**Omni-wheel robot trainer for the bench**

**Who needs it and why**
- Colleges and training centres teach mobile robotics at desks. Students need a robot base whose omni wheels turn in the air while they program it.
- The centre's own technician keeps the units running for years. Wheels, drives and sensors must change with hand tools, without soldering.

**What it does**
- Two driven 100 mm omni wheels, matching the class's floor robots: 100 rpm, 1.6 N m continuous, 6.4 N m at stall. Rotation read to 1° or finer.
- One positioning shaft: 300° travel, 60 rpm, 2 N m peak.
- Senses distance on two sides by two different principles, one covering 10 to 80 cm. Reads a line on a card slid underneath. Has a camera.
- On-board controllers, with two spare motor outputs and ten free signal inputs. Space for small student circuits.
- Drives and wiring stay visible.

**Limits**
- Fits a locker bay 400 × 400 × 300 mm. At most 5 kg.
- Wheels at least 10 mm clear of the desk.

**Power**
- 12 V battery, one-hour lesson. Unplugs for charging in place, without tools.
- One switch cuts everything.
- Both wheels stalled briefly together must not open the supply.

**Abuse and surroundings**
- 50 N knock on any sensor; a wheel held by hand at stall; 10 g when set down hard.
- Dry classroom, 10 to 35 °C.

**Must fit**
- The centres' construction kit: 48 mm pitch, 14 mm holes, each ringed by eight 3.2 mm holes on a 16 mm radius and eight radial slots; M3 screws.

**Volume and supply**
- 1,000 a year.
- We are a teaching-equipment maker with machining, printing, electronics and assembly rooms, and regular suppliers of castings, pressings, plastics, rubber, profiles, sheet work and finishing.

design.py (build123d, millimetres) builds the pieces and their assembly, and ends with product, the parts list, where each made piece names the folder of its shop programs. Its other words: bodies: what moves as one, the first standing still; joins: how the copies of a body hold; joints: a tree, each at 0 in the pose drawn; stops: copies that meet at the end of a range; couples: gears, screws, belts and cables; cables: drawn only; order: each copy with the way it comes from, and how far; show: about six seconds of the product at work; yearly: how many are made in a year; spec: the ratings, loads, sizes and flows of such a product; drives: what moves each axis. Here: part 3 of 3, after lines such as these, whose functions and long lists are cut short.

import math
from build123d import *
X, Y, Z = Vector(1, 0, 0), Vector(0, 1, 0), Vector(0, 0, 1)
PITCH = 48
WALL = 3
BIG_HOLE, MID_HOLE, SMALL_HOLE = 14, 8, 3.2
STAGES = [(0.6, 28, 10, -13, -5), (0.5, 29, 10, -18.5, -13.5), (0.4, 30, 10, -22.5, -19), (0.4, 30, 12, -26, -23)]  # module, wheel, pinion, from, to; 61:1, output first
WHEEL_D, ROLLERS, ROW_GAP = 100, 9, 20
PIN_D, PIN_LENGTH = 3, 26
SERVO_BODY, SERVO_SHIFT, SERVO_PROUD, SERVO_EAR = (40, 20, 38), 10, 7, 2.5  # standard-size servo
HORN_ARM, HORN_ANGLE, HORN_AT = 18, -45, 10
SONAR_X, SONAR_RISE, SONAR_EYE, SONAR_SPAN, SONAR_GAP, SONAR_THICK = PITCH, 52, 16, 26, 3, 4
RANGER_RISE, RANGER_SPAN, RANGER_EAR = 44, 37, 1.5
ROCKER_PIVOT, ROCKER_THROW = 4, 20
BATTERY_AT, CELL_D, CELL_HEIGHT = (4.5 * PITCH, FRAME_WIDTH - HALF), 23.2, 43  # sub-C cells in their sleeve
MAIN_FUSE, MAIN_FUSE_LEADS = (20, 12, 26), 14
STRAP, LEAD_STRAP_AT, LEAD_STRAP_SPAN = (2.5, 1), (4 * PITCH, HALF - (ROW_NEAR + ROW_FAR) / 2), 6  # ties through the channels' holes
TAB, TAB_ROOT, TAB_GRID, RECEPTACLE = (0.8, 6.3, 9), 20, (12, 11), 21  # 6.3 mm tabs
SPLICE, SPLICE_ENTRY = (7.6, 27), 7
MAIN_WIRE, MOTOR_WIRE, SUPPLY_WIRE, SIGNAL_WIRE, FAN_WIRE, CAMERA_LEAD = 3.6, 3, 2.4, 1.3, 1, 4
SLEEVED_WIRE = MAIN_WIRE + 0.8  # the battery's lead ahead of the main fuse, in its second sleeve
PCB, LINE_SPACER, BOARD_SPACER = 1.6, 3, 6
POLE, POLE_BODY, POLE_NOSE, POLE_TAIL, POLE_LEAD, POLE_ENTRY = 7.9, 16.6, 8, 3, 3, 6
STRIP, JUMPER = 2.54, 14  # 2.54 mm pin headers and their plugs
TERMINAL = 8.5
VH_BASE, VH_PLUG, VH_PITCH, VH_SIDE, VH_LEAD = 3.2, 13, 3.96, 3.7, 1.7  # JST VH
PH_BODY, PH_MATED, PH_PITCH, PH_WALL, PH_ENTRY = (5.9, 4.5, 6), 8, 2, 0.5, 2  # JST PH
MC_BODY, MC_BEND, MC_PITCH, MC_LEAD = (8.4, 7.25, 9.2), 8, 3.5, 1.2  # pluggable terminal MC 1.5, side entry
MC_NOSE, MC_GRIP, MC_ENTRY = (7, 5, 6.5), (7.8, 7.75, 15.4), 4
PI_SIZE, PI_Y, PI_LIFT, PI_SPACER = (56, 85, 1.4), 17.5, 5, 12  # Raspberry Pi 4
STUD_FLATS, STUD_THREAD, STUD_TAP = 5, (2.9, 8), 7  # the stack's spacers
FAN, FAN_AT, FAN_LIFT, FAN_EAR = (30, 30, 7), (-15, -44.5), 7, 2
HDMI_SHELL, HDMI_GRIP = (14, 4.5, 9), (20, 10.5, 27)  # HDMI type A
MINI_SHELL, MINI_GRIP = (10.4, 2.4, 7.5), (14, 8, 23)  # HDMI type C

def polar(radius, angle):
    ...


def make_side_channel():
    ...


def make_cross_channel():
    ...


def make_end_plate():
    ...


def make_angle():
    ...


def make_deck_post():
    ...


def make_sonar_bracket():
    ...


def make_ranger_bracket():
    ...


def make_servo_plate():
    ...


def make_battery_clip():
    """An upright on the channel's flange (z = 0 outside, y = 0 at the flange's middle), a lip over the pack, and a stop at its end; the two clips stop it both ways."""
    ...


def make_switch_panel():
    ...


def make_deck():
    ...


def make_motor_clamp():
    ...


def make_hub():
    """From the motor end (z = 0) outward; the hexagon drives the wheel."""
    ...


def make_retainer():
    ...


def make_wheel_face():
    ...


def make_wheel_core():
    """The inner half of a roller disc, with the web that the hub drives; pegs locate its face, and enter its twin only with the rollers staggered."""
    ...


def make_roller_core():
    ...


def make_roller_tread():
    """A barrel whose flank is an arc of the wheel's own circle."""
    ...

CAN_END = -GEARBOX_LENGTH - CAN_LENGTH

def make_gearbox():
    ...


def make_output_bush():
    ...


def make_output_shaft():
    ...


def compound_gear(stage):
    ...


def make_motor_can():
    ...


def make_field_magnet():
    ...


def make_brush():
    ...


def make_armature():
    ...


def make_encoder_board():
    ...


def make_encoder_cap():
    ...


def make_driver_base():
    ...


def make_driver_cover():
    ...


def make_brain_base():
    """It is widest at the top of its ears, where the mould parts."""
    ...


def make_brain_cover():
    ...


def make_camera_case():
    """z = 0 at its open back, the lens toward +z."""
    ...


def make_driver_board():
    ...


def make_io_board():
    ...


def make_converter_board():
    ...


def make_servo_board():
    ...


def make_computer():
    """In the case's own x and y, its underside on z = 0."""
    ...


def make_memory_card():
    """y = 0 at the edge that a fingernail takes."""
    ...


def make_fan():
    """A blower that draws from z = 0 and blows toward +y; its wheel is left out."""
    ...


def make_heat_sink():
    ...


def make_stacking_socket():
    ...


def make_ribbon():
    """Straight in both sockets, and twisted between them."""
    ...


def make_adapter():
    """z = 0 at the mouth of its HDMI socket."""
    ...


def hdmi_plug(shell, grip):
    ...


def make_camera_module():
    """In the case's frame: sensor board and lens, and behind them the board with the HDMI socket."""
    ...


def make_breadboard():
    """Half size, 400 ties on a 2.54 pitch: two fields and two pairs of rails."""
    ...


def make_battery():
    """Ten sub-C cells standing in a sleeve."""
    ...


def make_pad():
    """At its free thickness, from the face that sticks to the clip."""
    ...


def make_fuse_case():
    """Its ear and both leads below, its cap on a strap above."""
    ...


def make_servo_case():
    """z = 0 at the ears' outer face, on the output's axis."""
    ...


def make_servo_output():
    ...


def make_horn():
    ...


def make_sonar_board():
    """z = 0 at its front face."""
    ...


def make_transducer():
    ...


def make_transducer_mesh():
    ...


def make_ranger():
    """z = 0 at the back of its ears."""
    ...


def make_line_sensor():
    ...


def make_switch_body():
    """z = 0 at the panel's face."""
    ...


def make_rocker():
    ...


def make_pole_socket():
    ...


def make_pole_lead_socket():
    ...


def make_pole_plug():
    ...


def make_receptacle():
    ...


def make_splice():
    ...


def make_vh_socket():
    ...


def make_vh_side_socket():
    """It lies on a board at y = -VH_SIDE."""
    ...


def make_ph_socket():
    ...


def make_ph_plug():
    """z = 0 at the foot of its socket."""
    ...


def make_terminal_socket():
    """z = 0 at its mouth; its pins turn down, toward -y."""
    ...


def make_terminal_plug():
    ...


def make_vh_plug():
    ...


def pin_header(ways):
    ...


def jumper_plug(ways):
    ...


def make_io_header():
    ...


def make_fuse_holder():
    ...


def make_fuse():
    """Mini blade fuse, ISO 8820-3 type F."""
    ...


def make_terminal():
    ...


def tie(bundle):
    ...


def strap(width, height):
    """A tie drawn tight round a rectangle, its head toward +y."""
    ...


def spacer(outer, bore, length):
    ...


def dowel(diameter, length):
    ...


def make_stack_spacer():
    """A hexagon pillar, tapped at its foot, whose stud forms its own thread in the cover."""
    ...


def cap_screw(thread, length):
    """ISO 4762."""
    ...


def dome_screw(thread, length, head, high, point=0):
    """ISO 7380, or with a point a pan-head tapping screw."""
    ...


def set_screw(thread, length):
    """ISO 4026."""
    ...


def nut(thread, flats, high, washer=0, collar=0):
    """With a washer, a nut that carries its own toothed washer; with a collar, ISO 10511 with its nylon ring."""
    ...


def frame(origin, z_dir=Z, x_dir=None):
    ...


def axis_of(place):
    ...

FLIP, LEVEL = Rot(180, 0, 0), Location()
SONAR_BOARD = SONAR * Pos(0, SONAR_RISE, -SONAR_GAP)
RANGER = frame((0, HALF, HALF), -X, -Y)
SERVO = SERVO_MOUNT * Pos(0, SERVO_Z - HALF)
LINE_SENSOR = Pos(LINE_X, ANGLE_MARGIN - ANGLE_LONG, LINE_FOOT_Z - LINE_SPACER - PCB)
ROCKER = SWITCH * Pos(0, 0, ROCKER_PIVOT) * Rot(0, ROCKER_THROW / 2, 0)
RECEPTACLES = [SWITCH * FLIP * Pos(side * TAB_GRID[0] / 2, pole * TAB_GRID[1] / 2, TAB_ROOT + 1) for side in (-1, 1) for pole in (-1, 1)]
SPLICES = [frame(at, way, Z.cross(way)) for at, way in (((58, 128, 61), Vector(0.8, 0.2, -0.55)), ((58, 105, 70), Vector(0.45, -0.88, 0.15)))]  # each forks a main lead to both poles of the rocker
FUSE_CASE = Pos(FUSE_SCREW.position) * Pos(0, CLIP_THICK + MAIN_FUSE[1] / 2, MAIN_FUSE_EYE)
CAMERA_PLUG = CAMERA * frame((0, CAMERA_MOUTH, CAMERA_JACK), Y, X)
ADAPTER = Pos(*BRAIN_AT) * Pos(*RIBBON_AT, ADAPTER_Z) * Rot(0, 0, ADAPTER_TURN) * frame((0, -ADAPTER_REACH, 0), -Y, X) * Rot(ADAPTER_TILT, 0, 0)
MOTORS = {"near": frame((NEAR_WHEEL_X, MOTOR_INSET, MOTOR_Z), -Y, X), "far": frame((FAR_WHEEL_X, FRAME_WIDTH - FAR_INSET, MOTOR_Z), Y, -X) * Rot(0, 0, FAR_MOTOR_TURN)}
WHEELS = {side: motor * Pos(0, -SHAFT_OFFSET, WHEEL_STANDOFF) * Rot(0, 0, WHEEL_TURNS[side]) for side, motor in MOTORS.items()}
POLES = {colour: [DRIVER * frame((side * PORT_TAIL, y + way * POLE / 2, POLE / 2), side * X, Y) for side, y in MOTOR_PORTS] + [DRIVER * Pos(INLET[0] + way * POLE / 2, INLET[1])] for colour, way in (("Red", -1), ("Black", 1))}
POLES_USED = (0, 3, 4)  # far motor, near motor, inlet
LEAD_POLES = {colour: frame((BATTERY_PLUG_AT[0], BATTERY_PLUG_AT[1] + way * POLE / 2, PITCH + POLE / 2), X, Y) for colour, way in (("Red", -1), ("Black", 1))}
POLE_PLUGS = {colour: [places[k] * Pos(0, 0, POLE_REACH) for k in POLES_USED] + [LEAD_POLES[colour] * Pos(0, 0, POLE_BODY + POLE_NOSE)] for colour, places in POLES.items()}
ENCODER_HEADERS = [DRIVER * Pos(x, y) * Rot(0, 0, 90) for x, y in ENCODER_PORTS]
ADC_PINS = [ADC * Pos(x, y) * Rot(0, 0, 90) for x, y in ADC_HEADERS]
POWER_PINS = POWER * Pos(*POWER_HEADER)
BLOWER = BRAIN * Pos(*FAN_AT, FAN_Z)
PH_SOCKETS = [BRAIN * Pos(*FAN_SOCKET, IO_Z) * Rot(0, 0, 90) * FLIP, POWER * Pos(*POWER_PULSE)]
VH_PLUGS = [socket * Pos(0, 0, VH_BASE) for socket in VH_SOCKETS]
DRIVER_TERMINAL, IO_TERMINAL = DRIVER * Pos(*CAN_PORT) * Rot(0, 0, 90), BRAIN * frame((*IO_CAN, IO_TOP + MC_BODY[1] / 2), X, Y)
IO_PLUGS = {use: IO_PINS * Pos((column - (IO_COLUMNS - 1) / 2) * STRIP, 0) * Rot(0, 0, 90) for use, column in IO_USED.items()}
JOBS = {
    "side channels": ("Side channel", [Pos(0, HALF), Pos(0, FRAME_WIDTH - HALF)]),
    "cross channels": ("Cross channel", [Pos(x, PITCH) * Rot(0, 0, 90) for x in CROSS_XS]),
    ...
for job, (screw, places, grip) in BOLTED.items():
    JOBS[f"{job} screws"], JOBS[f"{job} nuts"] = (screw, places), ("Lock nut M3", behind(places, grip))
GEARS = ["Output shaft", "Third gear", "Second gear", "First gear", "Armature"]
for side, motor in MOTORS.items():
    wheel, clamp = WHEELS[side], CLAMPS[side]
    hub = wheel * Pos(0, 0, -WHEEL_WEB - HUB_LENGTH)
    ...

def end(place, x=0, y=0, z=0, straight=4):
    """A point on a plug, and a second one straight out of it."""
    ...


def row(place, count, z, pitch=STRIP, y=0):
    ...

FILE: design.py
def headings(points):
    legs = [(b - a).normalized() for a, b in zip(points, points[1:])]
    return [legs[0], *((a + b).normalized() for a, b in zip(legs, legs[1:])), legs[-1]]


def loom(colours, diameter, starts, way, ends, across=Z, twist=0):
    """Wires that run as a bundle along one way, each from its own start to its own end; twist in degrees from point to point."""
    way, count = [Vector(p) for p in way], len(colours)
    spread = diameter / 2 / math.sin(math.pi / count) if count > 1 else 0
    sides = []
    for heading in headings([starts[0][1], *way, ends[0][1]])[1:-1]:
        across = (across - heading * across.dot(heading)).normalized()
        sides.append((across, heading.cross(across)))
    wires = []
    for k, (colour, start, finish) in enumerate(zip(colours, starts, ends)):
        offsets = [polar(spread, 360 * k / count + twist * n) for n in range(len(way))]
        points = [*start, *(p + u * a + v * b for p, (u, v), (a, b) in zip(way, sides, offsets)), *finish[::-1]]
        ways = headings(points)
        ways[1], ways[-2] = ways[0], ways[-1]
        wires.append({"d": diameter, "finish": f"{colour} plastic", "through": [["frame", [round(v, 2) for v in p], [round(v, 3) for v in w]] for p, w in zip(points, ways)]})
    return wires


def motor_end(side, x):
    return end(MOTORS[side] * FLIP, x, -10.5, 2 + PCB + 6 - CAN_END, 14)


RED, BLACK, WHITE, YELLOW, GREEN, BLUE, BROWN = "#c8201c", "#161616", "#eeeeee", "#e0c828", "#1c9c70", "#28408c", "#8c4a3c"
POLE_ENDS = {colour: [end(plug, z=POLE_BODY - POLE_ENTRY, straight=POLE_ENTRY) for plug in plugs] for colour, plugs in POLE_PLUGS.items()}
LEAD_ENDS = {colour: [end(socket * FLIP, z=-POLE_ENTRY, straight=POLE_ENTRY)] for colour, socket in LEAD_POLES.items()}
TABS = [end(receptacle, z=RECEPTACLE - 4) for receptacle in RECEPTACLES]
FORKS = [end(splice * FLIP, y=pole * MOTOR_WIRE / 2, z=-SPLICE_ENTRY, straight=SPLICE_ENTRY) for splice in SPLICES for pole in (-1, 1)]
SPLICE_ENDS = [end(splice, z=SPLICE[1] - SPLICE_ENTRY, straight=SPLICE_ENTRY) for splice in SPLICES]
FUSE_ENDS = [end(FUSE_CASE * FLIP, side * MAIN_FUSE_LEADS / 2, z=-MAIN_FUSE[2] / 4, straight=MAIN_FUSE[2] / 4 + 4) for side in (-1, 1)]
FUSE_IN_X = FUSE_ENDS[1][0].X
BATTERY_PLUS, BATTERY_MINUS = [end(frame((FUSE_IN_X, BATTERY_AT[1], 52), Y), z=CELL_D - 4, straight=1)], [end(frame((*BATTERY_AT, 84), X), z=2.5 * CELL_D - 2)]
VH_ENDS = [row(plug, 2, VH_PLUG - 3, VH_PITCH) for plug in VH_PLUGS]
IO_GROUND, IO_SUPPLY, IO_SIGNAL = ({use: row(plug, 3, JUMPER - 2)[k] for use, plug in IO_PLUGS.items()} for k in range(3))
ADC_ENDS = [row(header, 4, STRIP + JUMPER - 2) for header in ADC_PINS]
SERVO_ENDS = row(POWER_PINS, 3, STRIP + JUMPER - 2)
FAN_ENDS, PULSE_ENDS = (row(socket, 2, PH_MATED - PH_ENTRY, PH_PITCH) for socket in PH_SOCKETS)
CAN_WAY = [(112, 128, 130), (124, 133, 128), (135, 143, 125), (140, 155, 117), (141, 167, 113), (143, 179, 113), (146, 191, 115), (153, 203, 118), (166, 214, 117), (178, 219, 114),
           (190, 223, 108), (205, 224, 102), (220, 224, 101), (235, 224, 101), (255, 221, 103), (269, 208, 110), (275, 193, 118), (271, 182, 122)]
ENCODER_ENDS = [row(header, 4, STRIP + JUMPER - 2) for header in ENCODER_HEADERS[::3]]
FAR_WAY = [(104, 101, 81), (86, 99, 81), (72, 118, 81), (60, 156, 76), (44, 189, 72), (18, 200, 74), (0, 199, 77)]
DECK_WAY = [(57, 27, 97), (59, 37, 107), (71, 52, 113), (95, 70, 114), (119, 77, 110), (141, 79, 108), (153, 79, 108), (174, 76, 112), (189, 70, 120)]
CAMERA_WAY = [(249, 24, 189), (243, 31, 211), (232, 45, 224), (235, 53, 205), (254, 61, 166), (275, 66, 132), (270, 60, 113), (250, 58, 112), (232, 64, 122), (220, 73, 134), (221, 90, 145),
              (236, 104, 147), (256, 104, 144), (274, 91, 136), (287, 73, 121), (279, 53, 112), (254, 51, 113), (230, 59, 121), (218, 74, 131), (222, 91, 140),
              (230, 108, 141), (244, 112, 142), (256, 101, 139), (268, 87, 130), (281, 70, 118), (273, 49, 117), (250, 48, 118), (228, 57, 125), (216, 71, 133), (216, 90, 140)]
CABLES = [
    *loom([RED], SLEEVED_WIRE, BATTERY_PLUS, [(FUSE_IN_X, 244.5, 55.5)], FUSE_ENDS[1:]),
    *loom([RED], MAIN_WIRE, FUSE_ENDS[:1], [(171, 246, 45), (171.5, 243, 29), (176, 242, 17), (188, 241.8, 12), (196, 241.8, 12), (220, 242, 12), (248, 243, 18), (270, 244, 33), (286, 244, 48), (295, 234, 56), (298, 214, 58), (299, 190, 55), (297, 173, 52.5), (288, 165, 52)], POLE_ENDS["Red"][3:]),
    *loom([BLACK], MAIN_WIRE, BATTERY_MINUS, [(285, 209, 79), (288, 194, 67), (287, 179, 57)], POLE_ENDS["Black"][3:]),
    *loom([RED], MAIN_WIRE, LEAD_ENDS["Red"], [(205, 163, 49), (160, 160, 41), (122, 153, 40), (98, 141, 39)], SPLICE_ENDS[:1]),
    *(wire for tab, fork in zip(TABS, FORKS) for wire in loom([RED], MOTOR_WIRE, [tab], [], [fork])),
    *loom([RED], MAIN_WIRE, SPLICE_ENDS[1:], [(72.5, 69, 81), (70.5, 64.5, 98), (70, 62, 122), (68, 61, 147), (65, 72, 165), (62, 86, 164)], POLE_ENDS["Red"][2:3]),
    *loom([BLACK], MAIN_WIRE, LEAD_ENDS["Black"], [(205, 170, 47), (165, 164, 35), (126, 144, 34), (94, 116, 44), (78, 84, 68), (75, 68, 98), (74, 63, 122), (73, 62, 147), (71, 72, 165), (69, 86, 164)], POLE_ENDS["Black"][2:3]),
    *loom([RED, BLACK], MOTOR_WIRE, [motor_end("far", x) for x in (5, -5)], [*FAR_WAY, (-10, 195, 88), (-16, 190, 103)], [POLE_ENDS[colour][0] for colour in POLES], -X),
    *loom([RED, BLACK], MOTOR_WIRE, [motor_end("near", x) for x in (5, -5)], [(149, 133, 88), (153, 141.5, 103), (148, 142, 112.5)], [POLE_ENDS[colour][1] for colour in POLES], X),
    *loom([YELLOW, BLACK, BLUE, BROWN], SIGNAL_WIRE, [motor_end("far", x) for x in (-2.1, -0.7, 0.7, 2.1)], [*((x, y, z + 6) for x, y, z in FAR_WAY), (-7, 198, 100), (-4, 197, 122), (6, 197, 138), (19, 199, 143)], ENCODER_ENDS[0]),
    *loom([YELLOW, BLACK, BLUE, BROWN], SIGNAL_WIRE, [motor_end("near", x) for x in (-2.1, -0.7, 0.7, 2.1)], [(146, 136, 87), (147, 146, 98), (143, 156, 112), (126, 158, 126), (108, 157, 137)], ENCODER_ENDS[1]),
    *loom([RED, BLACK], SUPPLY_WIRE, VH_ENDS[0], [(92, 99, 139), (116, 109, 135), (148, 106, 134), (168, 96, 125), (166, 100, 109), (149, 111, 106), (142, 119, 115), (154, 118, 123)], VH_ENDS[2], -X),
    *loom([RED, BLACK], SUPPLY_WIRE, VH_ENDS[1], [(105, 101, 136), (138, 120, 124), (163, 118, 114), (168, 103, 106), (154, 94, 104), (132, 103, 104), (134, 120, 105), (151, 126, 99), (170, 130, 88), (205, 138, 82), (248, 142, 86)], VH_ENDS[3], -X),
    *loom([YELLOW, GREEN], SIGNAL_WIRE, row(DRIVER_TERMINAL, 2, TERMINAL - 3), CAN_WAY, row(IO_TERMINAL, 2, MC_GRIP[2] - MC_ENTRY, MC_PITCH), twist=100),
    *loom([RED, BLACK], FAN_WIRE, row(BLOWER * frame((FAN[0] / 2, 6, FAN[2] / 2), X, Y), 2, 0, FAN_WIRE), [(222, 113, 106), (229, 113, 103), (234.5, 113, 103.5)], FAN_ENDS, -Y),
    *loom([RED, YELLOW, GREEN, BLACK], SIGNAL_WIRE, row(SONAR_BOARD * FLIP, 4, 9.5, y=5), [(46, 28, 73), (39, 47, 79), (40, 64, 82), (53, 66, 84), (66, 52, 86), (80, 38, 86), (76, 26, 87), (64, 25, 88), *DECK_WAY], [IO_SUPPLY["trigger"], IO_SIGNAL["trigger"], IO_SIGNAL["echo"], IO_GROUND["trigger"]], X),
    *loom([WHITE, BLACK, RED], SIGNAL_WIRE, row(RANGER * FLIP, 3, -WALL, 2, 10 - RANGER_RISE), [(14, 23, 55), (34, 22, 54), (60, 20, 62), (86, 19, 76), (97, 26, 83), (88, 31, 87), (76, 27.5, 89), (64, 26.5, 90), *((x, y + 1.5, z + 2) for x, y, z in DECK_WAY)], [IO_SIGNAL["ranger"], IO_GROUND["ranger"], IO_SUPPLY["ranger"]]),
    *loom([RED, YELLOW, BLACK, BROWN, RED, BLACK], SIGNAL_WIRE, row(LINE_SENSOR, 6, PCB + 2.8, 1.4), [(221, -24, 24), (240, -21, 28), (258, -16, 25), (264, -5, 24), (263, 9, 24), (248, 21, 26), (225, 24, 30), (216, 24, 42), (215, 22, 58), (213, 17, 76), (219, 17, 93), (222, 17, 106), (226, 20, 122), (225, 26, 140), (214, 35, 151), (202, 42, 146)], ADC_ENDS[1] + ADC_ENDS[2][1::2], Y),
    *loom([RED, BLACK, YELLOW, WHITE], SIGNAL_WIRE, ADC_ENDS[0], [(198, 57, 133), (207, 61, 128), (211, 70, 123)], [IO_SUPPLY["clock"], IO_GROUND["clock"], IO_SIGNAL["data"], IO_SIGNAL["clock"]]),
    *loom([WHITE, RED, BLACK], SIGNAL_WIRE, row(SERVO * frame((-SERVO_SHIFT - SERVO_BODY[0] / 2, 0, -27), -X, Y), 3, 0, 1.4), [(224, 38, 71), (228, 62, 70), (244, 84, 80), (255, 94, 84)], SERVO_ENDS),
    *loom([WHITE, BLACK], SIGNAL_WIRE, PULSE_ENDS, [(268.5, 95, 77), (262, 91, 86), (242, 84, 87), (229, 81, 93), (226, 78, 104), (225, 71, 115)], [IO_SIGNAL["servo"], IO_GROUND["servo"]], -X),
    *loom([BLACK], CAMERA_LEAD, [end(CAMERA_PLUG, z=MINI_GRIP[2] * 4 / 3)], CAMERA_WAY, [end(ADAPTER, z=HDMI_GRIP[2] * 4 / 3)]),
]
JOBS["ties"] = ("Cable tie", [frame((147, 79.7, 109), X, Y), frame((70, 25.5, 88.3), X, -Y), frame((222, 17, 106), (0.27, 0.1, 1), (1, 0, -0.27)), frame((153, 141.5, 103), (-0.14, 0.3, 1), (-1, 0, -0.14))])
JOBS["lead tie"] = ("Lead tie", [frame((218, 72.5, 133), (-0.35, 0.75, 0.55))])


def copies(piece, shape):
    return [place * shape for name, places in JOBS.values() if name == piece for place in places]


def named(*jobs):
    """The names of the copies that do these jobs."""
    counts, names = {}, {}
    for job, (piece, places) in JOBS.items():
        first = counts.get(piece, 0)
        counts[piece] = first + len(places)
        names[job] = [f"{piece}-{first + k + 1}" for k in range(len(places))]
    return [name for job in jobs for name in names[job]]


def one(job):
    return named(job)[0]


if __name__ == "__main__":
    assembly = Compound(children=[
        *copies("Side channel", make_side_channel()),  # Side channel
        *copies("Cross channel", make_cross_channel()),  # Cross channel
        *copies("End plate", make_end_plate()),  # End plate
        *copies("Angle", make_angle()),  # Angle
        *copies("Deck post", make_deck_post()),  # Deck post
        *copies("Battery clip", make_battery_clip()),  # Battery clip
        *copies("Sonar bracket", make_sonar_bracket()),  # Sonar bracket
        *copies("Ranger bracket", make_ranger_bracket()),  # Ranger bracket
        *copies("Servo plate", make_servo_plate()),  # Servo plate
        *copies("Switch panel", make_switch_panel()),  # Switch panel
        *copies("Deck", make_deck()),  # Deck
        *copies("Motor clamp", make_motor_clamp()),  # Motor clamp
        *copies("Hub", make_hub()),  # Hub
        *copies("Retainer", make_retainer()),  # Retainer
        *copies("Wheel face", make_wheel_face()),  # Wheel face
        *copies("Wheel core", make_wheel_core()),  # Wheel core
        *copies("Roller core", make_roller_core()),  # Roller core
        *copies("Roller tread", make_roller_tread()),  # Roller tread
        *copies("Driver base", make_driver_base()),  # Driver base
        *copies("Driver cover", make_driver_cover()),  # Driver cover
        *copies("Driver board", make_driver_board()),  # Driver board
        *copies("Controller base", make_brain_base()),  # Controller base
        *copies("Controller cover", make_brain_cover()),  # Controller cover
        *copies("IO board", make_io_board()),  # IO board
        *copies("Converter board", make_converter_board()),  # Converter board
        *copies("Servo board", make_servo_board()),  # Servo board
        *copies("Camera case", make_camera_case()),  # Camera case
        *copies("Gearbox", make_gearbox()),  # Gearbox
        *copies("Output bush", make_output_bush()),  # Output bush
        *copies("Output shaft", make_output_shaft()),  # Output shaft
        *copies("Third gear", compound_gear(1)),  # Third gear
        *copies("Second gear", compound_gear(2)),  # Second gear
        *copies("First gear", compound_gear(3)),  # First gear
        *copies("Armature", make_armature()),  # Armature
        *copies("Motor can", make_motor_can()),  # Motor can
        *copies("Field magnet", make_field_magnet()),  # Field magnet
        *copies("Brush", make_brush()),  # Brush
        *copies("Encoder board", make_encoder_board()),  # Encoder board
        *copies("Encoder cap", make_encoder_cap()),  # Encoder cap
        *copies("Servo case", make_servo_case()),  # Servo case
        *copies("Servo output", make_servo_output()),  # Servo output
        *copies("Horn", make_horn()),  # Horn
        *copies("Computer", make_computer()),  # Computer
        *copies("Heat sink", make_heat_sink()),  # Heat sink
        *copies("Memory card", make_memory_card()),  # Memory card
        *copies("Fan", make_fan()),  # Fan
        *copies("Stacking socket", make_stacking_socket()),  # Stacking socket
        *copies("Camera module", make_camera_module()),  # Camera module
        *copies("Camera ribbon", make_ribbon()),  # Camera ribbon
        *copies("Camera adapter", make_adapter()),  # Camera adapter
        *copies("HDMI plug", hdmi_plug(HDMI_SHELL, HDMI_GRIP)),  # HDMI plug
        *copies("Mini HDMI plug", hdmi_plug(MINI_SHELL, MINI_GRIP)),  # Mini HDMI plug
        *copies("Breadboard", make_breadboard()),  # Breadboard
        *copies("Battery", make_battery()),  # Battery

        *copies("Battery pad", make_pad()),  # Battery pad
        *copies("Main fuse", make_fuse_case()),  # Main fuse
        *copies("Switch body", make_switch_body()),  # Switch body
        *copies("Rocker", make_rocker()),  # Rocker
        *copies("Sonar board", make_sonar_board()),  # Sonar board
        *copies("Transducer", make_transducer()),  # Transducer
        *copies("Transducer mesh", make_transducer_mesh()),  # Transducer mesh
        *copies("Infrared ranger", make_ranger()),  # Infrared ranger
        *copies("Line sensor", make_line_sensor()),  # Line sensor
        *copies("Red socket", make_pole_socket()),  # Red socket
        *copies("Black socket", make_pole_socket()),  # Black socket
        *copies("Red lead socket", make_pole_lead_socket()),  # Red lead socket
        *copies("Black lead socket", make_pole_lead_socket()),  # Black lead socket
        *copies("Tab receptacle", make_receptacle()),  # Tab receptacle
        *copies("Splice", make_splice()),  # Splice
        *copies("Red plug", make_pole_plug()),  # Red plug
        *copies("Black plug", make_pole_plug()),  # Black plug
        *copies("VH socket", make_vh_socket()),  # VH socket
        *copies("VH side socket", make_vh_side_socket()),  # VH side socket
        *copies("VH plug", make_vh_plug()),  # VH plug
        *copies("PH socket", make_ph_socket()),  # PH socket
        *copies("PH plug", make_ph_plug()),  # PH plug
        *copies("Header 3", pin_header(3)),  # Header 3
        *copies("Header 4", pin_header(4)),  # Header 4
        *copies("IO header", make_io_header()),  # IO header
        *copies("Plug 3", jumper_plug(3)),  # Plug 3
        *copies("Plug 4", jumper_plug(4)),  # Plug 4
        *copies("Fuse holder", make_fuse_holder()),  # Fuse holder
        *copies("Fuse", make_fuse()),  # Fuse
        *copies("Terminal", make_terminal()),  # Terminal
        *copies("Terminal socket", make_terminal_socket()),  # Terminal socket
        *copies("Terminal plug", make_terminal_plug()),  # Terminal plug
        *copies("Cable tie", tie(7)),  # Cable tie
        *copies("Lead tie", tie(10)),  # Lead tie
        *copies("Lead strap", strap(LEAD_STRAP_SPAN, WALL + MAIN_WIRE)),  # Lead strap
        *copies("Socket strap", strap(2 * POLE, WALL + POLE)),  # Socket strap
        *copies("Sonar spacer", spacer(4, 2.2, SONAR_GAP)),  # Sonar spacer
        *copies("Short spacer", spacer(6, SMALL_HOLE, LINE_SPACER)),  # Short spacer
        *copies("Board spacer", spacer(6, SMALL_HOLE, BOARD_SPACER)),  # Board spacer
        *copies("Stack spacer", make_stack_spacer()),  # Stack spacer
        *copies("Roller pin", dowel(PIN_D, PIN_LENGTH)),  # Roller pin
        *copies("Screw M2x8", cap_screw(2, 8)),  # Screw M2x8
        *copies("Screw M2.5x8", cap_screw(2.5, 8)),  # Screw M2.5x8
        *copies("Screw M3x8", cap_screw(3, 8)),  # Screw M3x8
        *copies("Screw M3x10", cap_screw(3, 10)),  # Screw M3x10
        *copies("Screw M3x12", cap_screw(3, 12)),  # Screw M3x12
        *copies("Screw M3x16", cap_screw(3, 16)),  # Screw M3x16
        *copies("Screw M3x30", cap_screw(3, 30)),  # Screw M3x30
        *copies("Screw M4x30", cap_screw(4, 30)),  # Screw M4x30
        *copies("Screw M5x14", cap_screw(5, 14)),  # Screw M5x14
        *copies("Button screw M3x6", dome_screw(3, 6, 5.7, 1.65)),  # Button screw M3x6
        *copies("Button screw M3x12", dome_screw(3, 12, 5.7, 1.65)),  # Button screw M3x12
        *copies("Tapping screw 2.2", dome_screw(2.2, 6.5, 4.2, 1.8, 1.8)),  # Tapping screw 2.2
        *copies("Tapping screw 2.9", dome_screw(2.9, 9.5, 5.5, 2.4, 2.3)),  # Tapping screw 2.9
        *copies("Set screw", set_screw(4, 6)),  # Set screw
        *copies("Lock nut M3", nut(3, 5.5, 3, 7)),  # Lock nut M3
        *copies("Lock nut M4", nut(4, 7, 3.2, collar=1.8)),  # Lock nut M4
    ])


def made(material, finish):
    return {"material": material, "finish": finish}


def bought(name, finish, grams, material="ABS", **more):
    return {"bought": name, "finish": finish, "material": material, "grams": grams, **more}


def tapped(diameter, pitch, start, way, depth):
    return {"male": False, "d": diameter, "pitch": pitch, "from": list(start), "to": list(Vector(start) + way * depth)}


def put(job, travel=20, way=None):
    """Steps that bring a job's copies in, each along its own axis unless a way is given."""
    ways = [tuple(way) if way else axis_of(place) for place in JOBS[job][1]]
    return [{"put": [name for name, w in zip(named(job), ways) if w == each], "from": list(each), "travel": travel} for each in dict.fromkeys(ways)]


def each(job, travel=20, way=None):
    return [{**step, "put": [name]} for step in put(job, travel, way) for name in step["put"]]


def unit(jobs, way=Z, travel=40):
    return [{"put": named(*jobs), "from": list(way), "travel": travel}]


def from_below(job, out):
    """Into a channel from its open side, then along the axis."""
    return [{"put": step["put"], "path": [[out * v for v in step["from"]], [0, 0, -PITCH]]} for step in put(job)]


def bolted(job, inside=False, travel=20):
    return put(f"{job} screws", travel) + (from_below(f"{job} nuts", 5) if inside else put(f"{job} nuts", 6))


def aside(name, steps, way, travel):
    return [{"group": name, "steps": steps}, {"put": [f"@{name}"], "from": list(way), "travel": travel}]


def wheel_steps(side):
    out = Vector(axis_of(WHEELS[side]))
    faces, cores = named(f"{side} faces"), named(f"{side} cores")
    rollers = [aside(f"{side} roller {k + 1}", [{"put": [core]}, {"put": [tread], "from": list(out), "travel": 25}, {"put": [pin], "from": list(axis_of(place)), "travel": PIN_LENGTH}], out, 25)
               for k, (core, tread, pin, place) in enumerate(zip(named(f"{side} roller cores"), named(f"{side} treads"), named(f"{side} pins"), JOBS[f"{side} pins"][1]))]
    lay = lambda name: [{"put": [name], "from": list(out), "travel": 25}]
    steps = [{"put": [faces[1]]}, *sum(rollers[ROLLERS:], []), *lay(cores[1]), *lay(cores[0]), *sum(rollers[:ROLLERS], []), *lay(faces[0]), *put(f"{side} bolts", 35), *put(f"{side} nuts", 10)]
    return put(f"{side} hub", 25) + put(f"{side} set screws", 8) + aside(f"{side} wheel", steps, out, 40) + put(f"{side} retainer") + put(f"{side} axle screw", 30)


MOTOR_PARTS = ["gearbox", "bush", "can", "magnets", "brushes", "encoder", "cap", *GEARS]
ORDER = [
    *unit(["cross channels"]), *put("end plates", 20, -Z), *put("edge screws", 12),
    *[{"put": [name], "from": [0, way, 0], "travel": 20} for name, way in zip(named("side channels"), (-1, 1))], *from_below("face screws", 11),
    *put("corner angle", PITCH, -X), *bolted("corner"), *put("deck posts"), *put("corner post screw", PITCH), *put("post screws", PITCH),
    *put("switch angles"), *bolted("switch angle"),
    *put("line angle", 20, -Y), *bolted("line angle", True), *put("line spacers", 10, -Z), *put("line sensor", 10, -Z), *bolted("line sensor"),
    *aside("sonar", [*put("sonar bracket"), *put("sonar spacers", 10, Y), *unit(["sonar board", "transducers", "meshes"], Y, 15), *put("sonar board screws", 10)], Z, 50), *bolted("sonar", True),
    *aside("ranger", [*put("ranger bracket"), *put("ranger"), *bolted("ranger ear")], -X, 20), *bolted("ranger stem", True),
    *aside("servo", [*put("servo plate"), *unit(["servo", "servo output"], Y, 20), *bolted("servo ear"), *put("horn", 10), *put("horn screw", 10)], -Y, 40), *bolted("servo plate", True),
    *aside("switch", [*put("panel"), *unit(["switch", "rocker"], -X, 35)], -X, 35), *bolted("panel"), *put("receptacles", 10), *put("splices", 20, Z),
    *[step for side in MOTORS for step in aside(f"{side} drive", [*put(f"{side} clamp"), *unit([f"{side} {part}" for part in MOTOR_PARTS], -Vector(axis_of(MOTORS[side])), 70), *put(f"{side} clamp screw")], Z, 50) + put(f"{side} foot screws", PITCH)],
    *put("battery", 50), *put("red lead socket", 20, Z), *put("black lead socket", 20, Z), {"put": named("socket strap"), "in_place": "tied"},
    *[step for clip, pad, more in zip(named("clips"), named("pads"), ([], put("main fuse", 20, Y) + bolted("main fuse")))
      for step in aside(f"padded {clip}", [{"put": [clip]}, {"put": [pad], "from": list(-Z), "travel": 10}, *more], Z, 40)], *bolted("clip", True),
    *put("servo board spacers"), *aside("servo supply", [*put("servo board"), *put("servo header"), *put("pulse socket"), *put("servo inlet")], Z, 20), *bolted("servo board"), *put("servo plug"), *put("pulse plug"), *put("servo vh plug"),
    *aside("deck", [
        *put("deck"),
        *aside("driver", [
            *put("driver base"),
            *aside("driver card", [*put("driver board"), *put("red sockets", 20, Z), *put("black sockets", 20, Z), *put("fuse holders"), *put("encoder headers"), *put("outlets"), *put("driver terminal")], Z, 20),
            *put("driver cover", 35), *put("closing screws"), *put("fuses")], Z, 20),
        *bolted("driver", travel=35),
        *aside("controller", [  # built in its cover, which lies on its back
            *put("brain cover"),
            *aside("io card", [*put("io board"), *put("stacking socket", 10, -Z), *put("fan socket", 10), *put("io header", 20, Z), *put("io inlet", 20, Z), *put("io terminal", 20, Z)], -Z, 20),
            *put("stack spacers", 20, -Z), *aside("computer", [*put("computer"), *put("heat sink"), *put("ribbon")], -Z, 45), *put("fan plug", 10),
            *aside("controller base", [*put("brain base"), *put("fan"), *put("fan screws")], -Z, 25), *put("stack screws", 15)], Z, 20),
        *bolted("brain", travel=40), *aside("adapter", [*put("adapter"), *put("adapter plug", 12)], Z, 10),
        *put("converter spacers"), *aside("converter", [*put("converter"), *put("converter headers")], Z, 20), *bolted("converter"),
        *put("camera angle", 20, Z), *bolted("camera angle"),
        *aside("camera", [*put("camera case"), *put("camera", 45, Y), *put("lens screws", 30)], -Y, 20), *put("camera screws", 12), *put("breadboard")], Z, 30),
    *put("deck screws"), *wheel_steps("near"), *wheel_steps("far"),
    *put("red plugs", 12), *put("black plugs", 12), *put("encoder plugs"), *put("deck vh plugs", 12), *each("io plugs", 8), *put("converter plugs"), *put("terminal plug", 10), *put("camera plug", 12),
    {"put": named("card"), "path": [[0, -12, 0], [0, 0, -12]]},
    *put("red battery plug", 40), *put("black battery plug", 40),
    {"put": named("ties", "lead tie", "lead strap"), "in_place": "tied"},
]

BODIES, JOINTS, COUPLES, JOINS = {"frame": []}, [], [], []


def hinge(name, parent, place, members, **more):
    BODIES[name] = members
    JOINTS.append({"name": name, "type": "hinge", "on": parent, "moves": name, "at": list(place.position), "axis": list(axis_of(place)), **more})


for side in MOTORS:
    hinge(f"{side} wheel", "frame", WHEELS[side], named(*(f"{side} {job}" for job in ("Output shaft", "hub", "set screws", "retainer", "axle screw", "faces", "cores", "pins", "bolts", "nuts"))))
    shafts = [f"{side} wheel"] + [f"{side} {gear.lower()}" for gear in GEARS[1:]]
    for k, (_, wheel, pinion, *_) in enumerate(STAGES):
        hinge(shafts[k + 1], "frame", JOBS[f"{side} {GEARS[k + 1]}"][1][0] * Pos(0, 0, STAGES[k][3]), named(f"{side} {GEARS[k + 1]}"))
        COUPLES.append({"follows": shafts[k + 1], "drive": shafts[k], "ratio": -wheel / pinion, "between": named(f"{side} {GEARS[k + 1]}", f"{side} {GEARS[k]}")})
    for k, (core, tread, place) in enumerate(zip(named(f"{side} roller cores"), named(f"{side} treads"), JOBS[f"{side} treads"][1])):
        hinge(f"{side} roller {k + 1}", f"{side} wheel", place, [core, tread])
        JOINS.append([tread, core, "overmould"])
    JOINS.append([one(f"{side} clamp"), one(f"{side} gearbox"), "clamp"])
hinge("servo", "frame", SERVO * Pos(0, 0, SERVO_PROUD), named("servo output", "horn", "horn screw"), range=[-150, 150])
hinge("rocker", "frame", ROCKER * Rot(-90, 0, 0), named("rocker"), range=[-ROCKER_THROW, 0], holds_by=named("switch", "rocker"))

SOLDERED = {"driver board": ["red sockets", "black sockets", "fuse holders", "encoder headers", "outlets", "driver terminal"], "io board": ["stacking socket", "io header", "io inlet", "io terminal", "fan socket"], "converter": ["converter headers"], "servo board": ["servo header", "pulse socket", "servo inlet"]}
JOINS += [[part, one(card), "solder"] for card, parts in SOLDERED.items() for part in named(*parts)]
PLUGGED = [*((named(f"{colour} plugs", f"{colour} battery plug"), [named(f"{colour} sockets")[k] for k in POLES_USED] + named(f"{colour} lead socket")) for colour in ("red", "black")),
           (named("fuses"), named("fuse holders")), (named("receptacles"), named("switch") * len(RECEPTACLES)),
           (named("encoder plugs"), named("encoder headers")[::3]), (named("converter plugs"), named("converter headers")), (named("servo plug"), named("servo header")),
           (named("fan plug", "pulse plug", "terminal plug", "card"), named("fan socket", "pulse socket", "io terminal", "computer")),
           (named("deck vh plugs", "servo vh plug"), named("outlets", "io inlet", "servo inlet")), (named("io plugs"), named("io header") * len(IO_PLUGS)),
           (named("camera plug", "adapter plug"), named("camera", "adapter")), (named("ribbon") * 2, named("computer", "adapter")), (named("stacking socket"), named("computer"))]
JOINS += [[plug, socket, "press"] for plugs, sockets in PLUGGED for plug, socket in zip(plugs, sockets)]  # sprung contacts and latches hold these, not interference, and a hand unplugs them; the adapter hangs on its ribbon and lead
JOINS += [[part, under, "glue"] for part, under in zip(named("breadboard", "heat sink", "pads"), named("deck", "computer", "clips"))]  # by their own adhesive backs
JOINS += [[one("battery"), named("side channels")[1], "rests"]]  # the clips' pads, squeezed by a third, press it down with some 55 N
JOINS += [[one("socket strap"), part, "tie"] for part in (*named("red lead socket", "black lead socket"), named("cross channels")[1])] + [[one("lead strap"), named("side channels")[1], "tie"]]
JOINS += [[one("switch"), one("panel"), "snap"]]

ALLOY, SHEET, ANODISED, CASE_BLUE, WHEEL_BLUE = "aluminium 6061-T6", "aluminium 5052-H32", "#0a55b8 anodised", "#0a62d6 plastic", "#0c5cc0 plastic"
GEARMOTOR = "DC gear motor 12 V, 61:1, 100 rpm, 13 A at stall, with Hall encoder"
SERVO_UNIT, SWITCH_UNIT, SONAR_UNIT = "servo, standard size, 6 V, 2 N m, steel gears", "rocker switch KCD4, two poles, 30 A", "ultrasonic ranger module 5 V"
MADE = {
    "Side channel": made(ALLOY, ANODISED), "Cross channel": made(ALLOY, ANODISED), "End plate": made(ALLOY, ANODISED), "Angle": made(ALLOY, ANODISED),
    "Deck post": made(ALLOY, ANODISED), "Motor clamp": made(ALLOY, ANODISED),
    "Battery clip": made(SHEET, ANODISED), "Sonar bracket": made(SHEET, ANODISED), "Ranger bracket": made(SHEET, ANODISED), "Servo plate": made(SHEET, ANODISED),
    "Switch panel": made("acrylic", "clear"), "Deck": made("acrylic", "clear"), "Hub": made(ALLOY, "black anodised"), "Retainer": made(ALLOY, "black anodised"),
    "Wheel face": made("PA6-GF30", WHEEL_BLUE), "Wheel core": made("PA6-GF30", WHEEL_BLUE), "Roller core": made("PA6", "white plastic"), "Roller tread": made("TPU", "#e6d21e plastic"),
    "Driver base": made("ABS", CASE_BLUE), "Driver cover": made("ABS", CASE_BLUE), "Controller base": made("ABS", CASE_BLUE), "Controller cover": made("ABS", CASE_BLUE),
    "Camera case": made("ABS", "#1c1e20 plastic"), "Driver board": made("FR4", "green plastic"), "IO board": made("FR4", "green plastic"),
    "Converter board": made("FR4", "black plastic"), "Servo board": made("FR4", "green plastic"),
}
STEEL, NYLON, DARK = "steel C45", "PA6", "#1a1a1a plastic"
BOUGHT = {
    "Gearbox": bought(GEARMOTOR, "#3a3e44 paint", 75, "zinc"), "Output bush": bought(GEARMOTOR, "phosphor bronze", 2, "phosphor bronze"), "Output shaft": bought(GEARMOTOR, "steel", 22, STEEL),
    "Third gear": bought(GEARMOTOR, "steel", 8, STEEL), "Second gear": bought(GEARMOTOR, "steel", 4, STEEL), "First gear": bought(GEARMOTOR, "steel", 3, STEEL),
    "Armature": bought(GEARMOTOR, "copper", 100, STEEL), "Motor can": bought(GEARMOTOR, "zinc steel", 70, "steel DC01"), "Field magnet": bought(GEARMOTOR, "dark grey paint", 25, "ferrite"),
    "Brush": bought(GEARMOTOR, "dark grey paint", 1, "carbon"), "Encoder board": bought(GEARMOTOR, "green plastic", 4, "FR4"), "Encoder cap": bought(GEARMOTOR, CASE_BLUE, 6),
    "Servo case": bought(SERVO_UNIT, DARK, 58), "Servo output": bought(SERVO_UNIT, "steel", 6, STEEL, threads=[tapped(3, 0.5, (0, 0, HORN_AT + 3.2), -Z, 7)]),
    "Horn": bought("servo horn, two arms, 25-tooth spline", "#2a2c2e plastic", 1, NYLON),
    "Computer": bought("single-board computer Raspberry Pi 4, 5 V 7 W", "green plastic", 46, "FR4"), "Stacking socket": bought("socket strip 2 x 20, 2.54 mm", DARK, 4, NYLON),
    "Memory card": bought("microSD card 32 GB", DARK, 0.3), "Fan": bought("blower fan 30 x 30 x 7, 5 V 0.5 W", DARK, 6, "PBT-GF30"),
    "Camera module": bought("camera module 8 MP with wide lens and HDMI socket, 3.3 V", DARK, 14), "Camera ribbon": bought("flat flex ribbon, 15 ways", "light grey plastic", 0.5, "PET", flexible=True),
    "Camera adapter": bought("ribbon to HDMI adapter module", "#2c7c48 plastic", 4, "FR4"), "HDMI plug": bought("moulded HDMI plug of a camera lead", DARK, 9, "PVC"), "Mini HDMI plug": bought("moulded mini HDMI plug of a camera lead", DARK, 5, "PVC"),
    "Breadboard": bought("breadboard, 400 ties, with adhesive pad", "#f0f0ea plastic", 38), "Battery": bought("battery pack NiMH 12 V 3000 mAh, ten sub-C cells", "#1478dc plastic", 590, "PVC"),
    "Battery pad": bought("closed-cell foam tape 15 x 3, self-adhesive", "black rubber", 0.3, "foam"), "Heat sink": bought("heat sink 14 x 14 x 6 with adhesive pad", "aluminium", 2, ALLOY),
    "Main fuse": bought("in-line mini blade fuse holder with mounting ear and 30 A fuse", DARK, 10, "PVC"), "Switch body": bought(SWITCH_UNIT, DARK, 16, NYLON), "Rocker": bought(SWITCH_UNIT, "#a8141c plastic", 3, "PC"),
    "Sonar board": bought(SONAR_UNIT, "#dfe4ea plastic", 4, "FR4"), "Transducer": bought(SONAR_UNIT, "aluminium", 2, ALLOY), "Transducer mesh": bought(SONAR_UNIT, DARK, 0.1, NYLON),
    "Infrared ranger": bought("infrared ranger sensor GP2Y0A21, 5 V, 10 to 80 cm", "#24282a plastic", 4), "Line sensor": bought("line sensor module, four channels, 5 V", DARK, 5, "FR4"),
    "Red socket": bought("Powerpole 45 A board socket, red", "#c8201c plastic", 3, "PC"), "Black socket": bought("Powerpole 45 A board socket, black", DARK, 3, "PC"),
    "Red lead socket": bought("Powerpole 45 A lead socket, red", "#c8201c plastic", 3, "PC"), "Black lead socket": bought("Powerpole 45 A lead socket, black", DARK, 3, "PC"),
    "Tab receptacle": bought("insulated crimp terminal, 6.3 mm receptacle, 15 A", "#28408c plastic", 1, NYLON), "Splice": bought("crimp terminal, butt splice 48 A, in a heat-shrink sleeve", DARK, 2, NYLON),
    "Red plug": bought("Powerpole 45 A plug, red", "#c8201c plastic", 3, "PC"), "Black plug": bought("Powerpole 45 A plug, black", DARK, 3, "PC"),
    "VH socket": bought("JST VH board socket, 2 ways, 10 A", "white plastic", 0.7, NYLON), "VH plug": bought("JST VH plug, 2 ways, 10 A", "white plastic", 0.8, NYLON),
    "VH side socket": bought("JST VH board socket, side entry, 2 ways, 10 A", "white plastic", 0.9, NYLON),
    "PH socket": bought("JST PH board socket, 2 ways, 2 A", "white plastic", 0.1, NYLON), "PH plug": bought("JST PH plug, 2 ways, 2 A", "white plastic", 0.1, NYLON),
    "Header 3": bought("pin header 1 x 3, 2.54 mm", DARK, 0.2, NYLON), "Header 4": bought("pin header 1 x 4, 2.54 mm", DARK, 0.3, NYLON), "IO header": bought("right-angle pin header 3 x 18, 2.54 mm", DARK, 6, NYLON),
    "Plug 3": bought("crimp plug 1 x 3, 2.54 mm", DARK, 0.5, NYLON), "Plug 4": bought("crimp plug 1 x 4, 2.54 mm", DARK, 0.6, NYLON),
    "Fuse holder": bought("board holder for a mini blade fuse, 30 A", DARK, 1.5, NYLON), "Fuse": bought("mini blade fuse 20 A", "#d8e65a plastic", 0.6, NYLON),
    "Terminal": bought("spring terminal block, 2 ways, 2.54 mm", "#e07828 plastic", 0.8, NYLON),
    "Terminal socket": bought("board socket for a pluggable terminal block, side entry, 2 ways, 3.5 mm", "#3c9c5c plastic", 0.6, NYLON), "Terminal plug": bought("spring terminal plug, 2 ways, 3.5 mm", "#3c9c5c plastic", 1.2, NYLON),
    "Lead strap": bought("cable tie 2.5 x 100", DARK, 0.2, NYLON), "Socket strap": bought("cable tie 2.5 x 100", DARK, 0.2, NYLON),
    "Cable tie": bought("cable tie 3.5 x 100", "#28a8f0 plastic", 0.3, NYLON), "Lead tie": bought("cable tie 3.5 x 150", "#28a8f0 plastic", 0.4, NYLON),
    "Sonar spacer": bought("nylon spacer M2 x 3", "white plastic", 0.03, NYLON), "Short spacer": bought("nylon spacer M3 x 3", DARK, 0.07, NYLON),
    "Board spacer": bought("nylon spacer M3 x 6", DARK, 0.14, NYLON),
    "Stack spacer": bought("hexagon spacer 5 x 12, M2.5 inside, with a 2.9 x 8 tapping stud", "zinc steel", 2, "free-cutting steel 11SMnPb30",
                           threads=[tapped(2.5, 0.45, (0, 0, 0), Z, STUD_TAP), tapped(STUD_THREAD[0], -1.1, (0, 0, PI_SPACER), Z, STUD_THREAD[1]) | {"male": True}]),
    "Lock nut M3": bought("nut M3 with captive toothed washer", "zinc steel", 0.5, "cold-heading steel C10C", threads=[tapped(3, 0.5, (0, 0, 0), Z, 3)]),
    "Roller pin": {"bought": "ISO2338 3x26"}, "Set screw": {"bought": "ISO4026 M4x6"}, "Lock nut M4": {"bought": "ISO10511 M4"},
    "Tapping screw 2.2": {"bought": "TAPPING 2.2x6.5"}, "Tapping screw 2.9": {"bought": "TAPPING 2.9x9.5"},
    **{f"Screw {size}": {"bought": f"ISO4762 {size}", "finish": "stainless steel 304"} for size in ("M2x8", "M2.5x8", "M3x8", "M3x10", "M3x12", "M3x16", "M3x30", "M4x30")},
    "Screw M5x14": {"bought": "ISO4762 M5x14", "finish": "blackened steel"},
    **{f"Button screw {size}": {"bought": f"ISO7380 {size}"} for size in ("M3x6", "M3x12")},
}

# Supply: the battery gives 12 V, 26 A with both motors stalled, through the 30 A fuse in its own lead, its plug and the rocker, which cuts everything, to the driver board's inlet (14 AWG).
# The rocker's two poles share the current, 15 A each while both work, by four 16 AWG tails. If one pole fails, the other and its tails get all 30 A, which they can't bear: a stronger switch and leads must replace them.
# 12 V, 20 A fused each: four bridges on the driver board; two feed the gearmotors (13 A at stall, 16 AWG), two are spare.
# 12 V, 1 A fused: the driver board's two ports for lamp strips, each switched in its return; both are spare.
# 3.3 V, 0.2 A from the driver board's step-down converter: its processor, and both Hall encoders by their four-wire leads.
# 12 V, 2 A from the first outlet: the IO board, which makes 5 V, 3 A for the computer (by the stacking socket), its camera and the fan (0.1 A, by its own lead), and 3.3 V for its own chips.
# 5 V, 0.5 A from a second converter on the IO board, behind a resetting fuse: the IO header and the side ports, and so both rangers, the converter and the line sensor.
# 12 V, 2 A from the second outlet: the servo board, which makes 6 V, 3 A for the servo and passes on its pulse from the IO header.
# Signals: CAN by the twisted pair; rangers to the IO header, whose first four columns read 0 to 5 V and whose others are digital and bear 5 V; line sensor to the converter, and on by I2C; camera by its HDMI lead and the ribbon.
product = {
    "name": "Omni-wheel mobile robotics bench trainer",
    "yearly": 1000,
    "pieces": {**{name: {"folder": name.lower().replace(" ", "_"), **entry} for name, entry in MADE.items()}, **BOUGHT},
    "bodies": BODIES,
    "joins": JOINS,
    "joints": JOINTS,
    "couples": COUPLES,
    "stops": [{"joint": "rocker", "at": at, "between": named("rocker", "switch")} for at in (-ROCKER_THROW, 0)],
    "drives": [*({"joint": f"{side} wheel", "by": named(f"{side} can", f"{side} Armature"), "rated": 1.6, "peak": 6.4, "speed": 600} for side in MOTORS),
               {"joint": "servo", "by": named("servo", "servo output"), "rated": 0.6, "peak": 2, "speed": 360}],
    "cables": CABLES,
    "order": ORDER,
    "show": [{"move": {"rocker": -ROCKER_THROW}, "seconds": 0.5},
             {"move": {"near wheel": 720, "far wheel": -720, "servo": 150}, "seconds": 2},
             {"move": {"near wheel": 1260, "far wheel": -180, "servo": -150}, "seconds": 1.8},
             {"move": {"near wheel": 720, "far wheel": 360, "servo": 0}, "seconds": 1.5},
             {"move": {"rocker": 0}, "seconds": 0.5}],
    "spec": {"grams": 4200, "volts": 12},
}
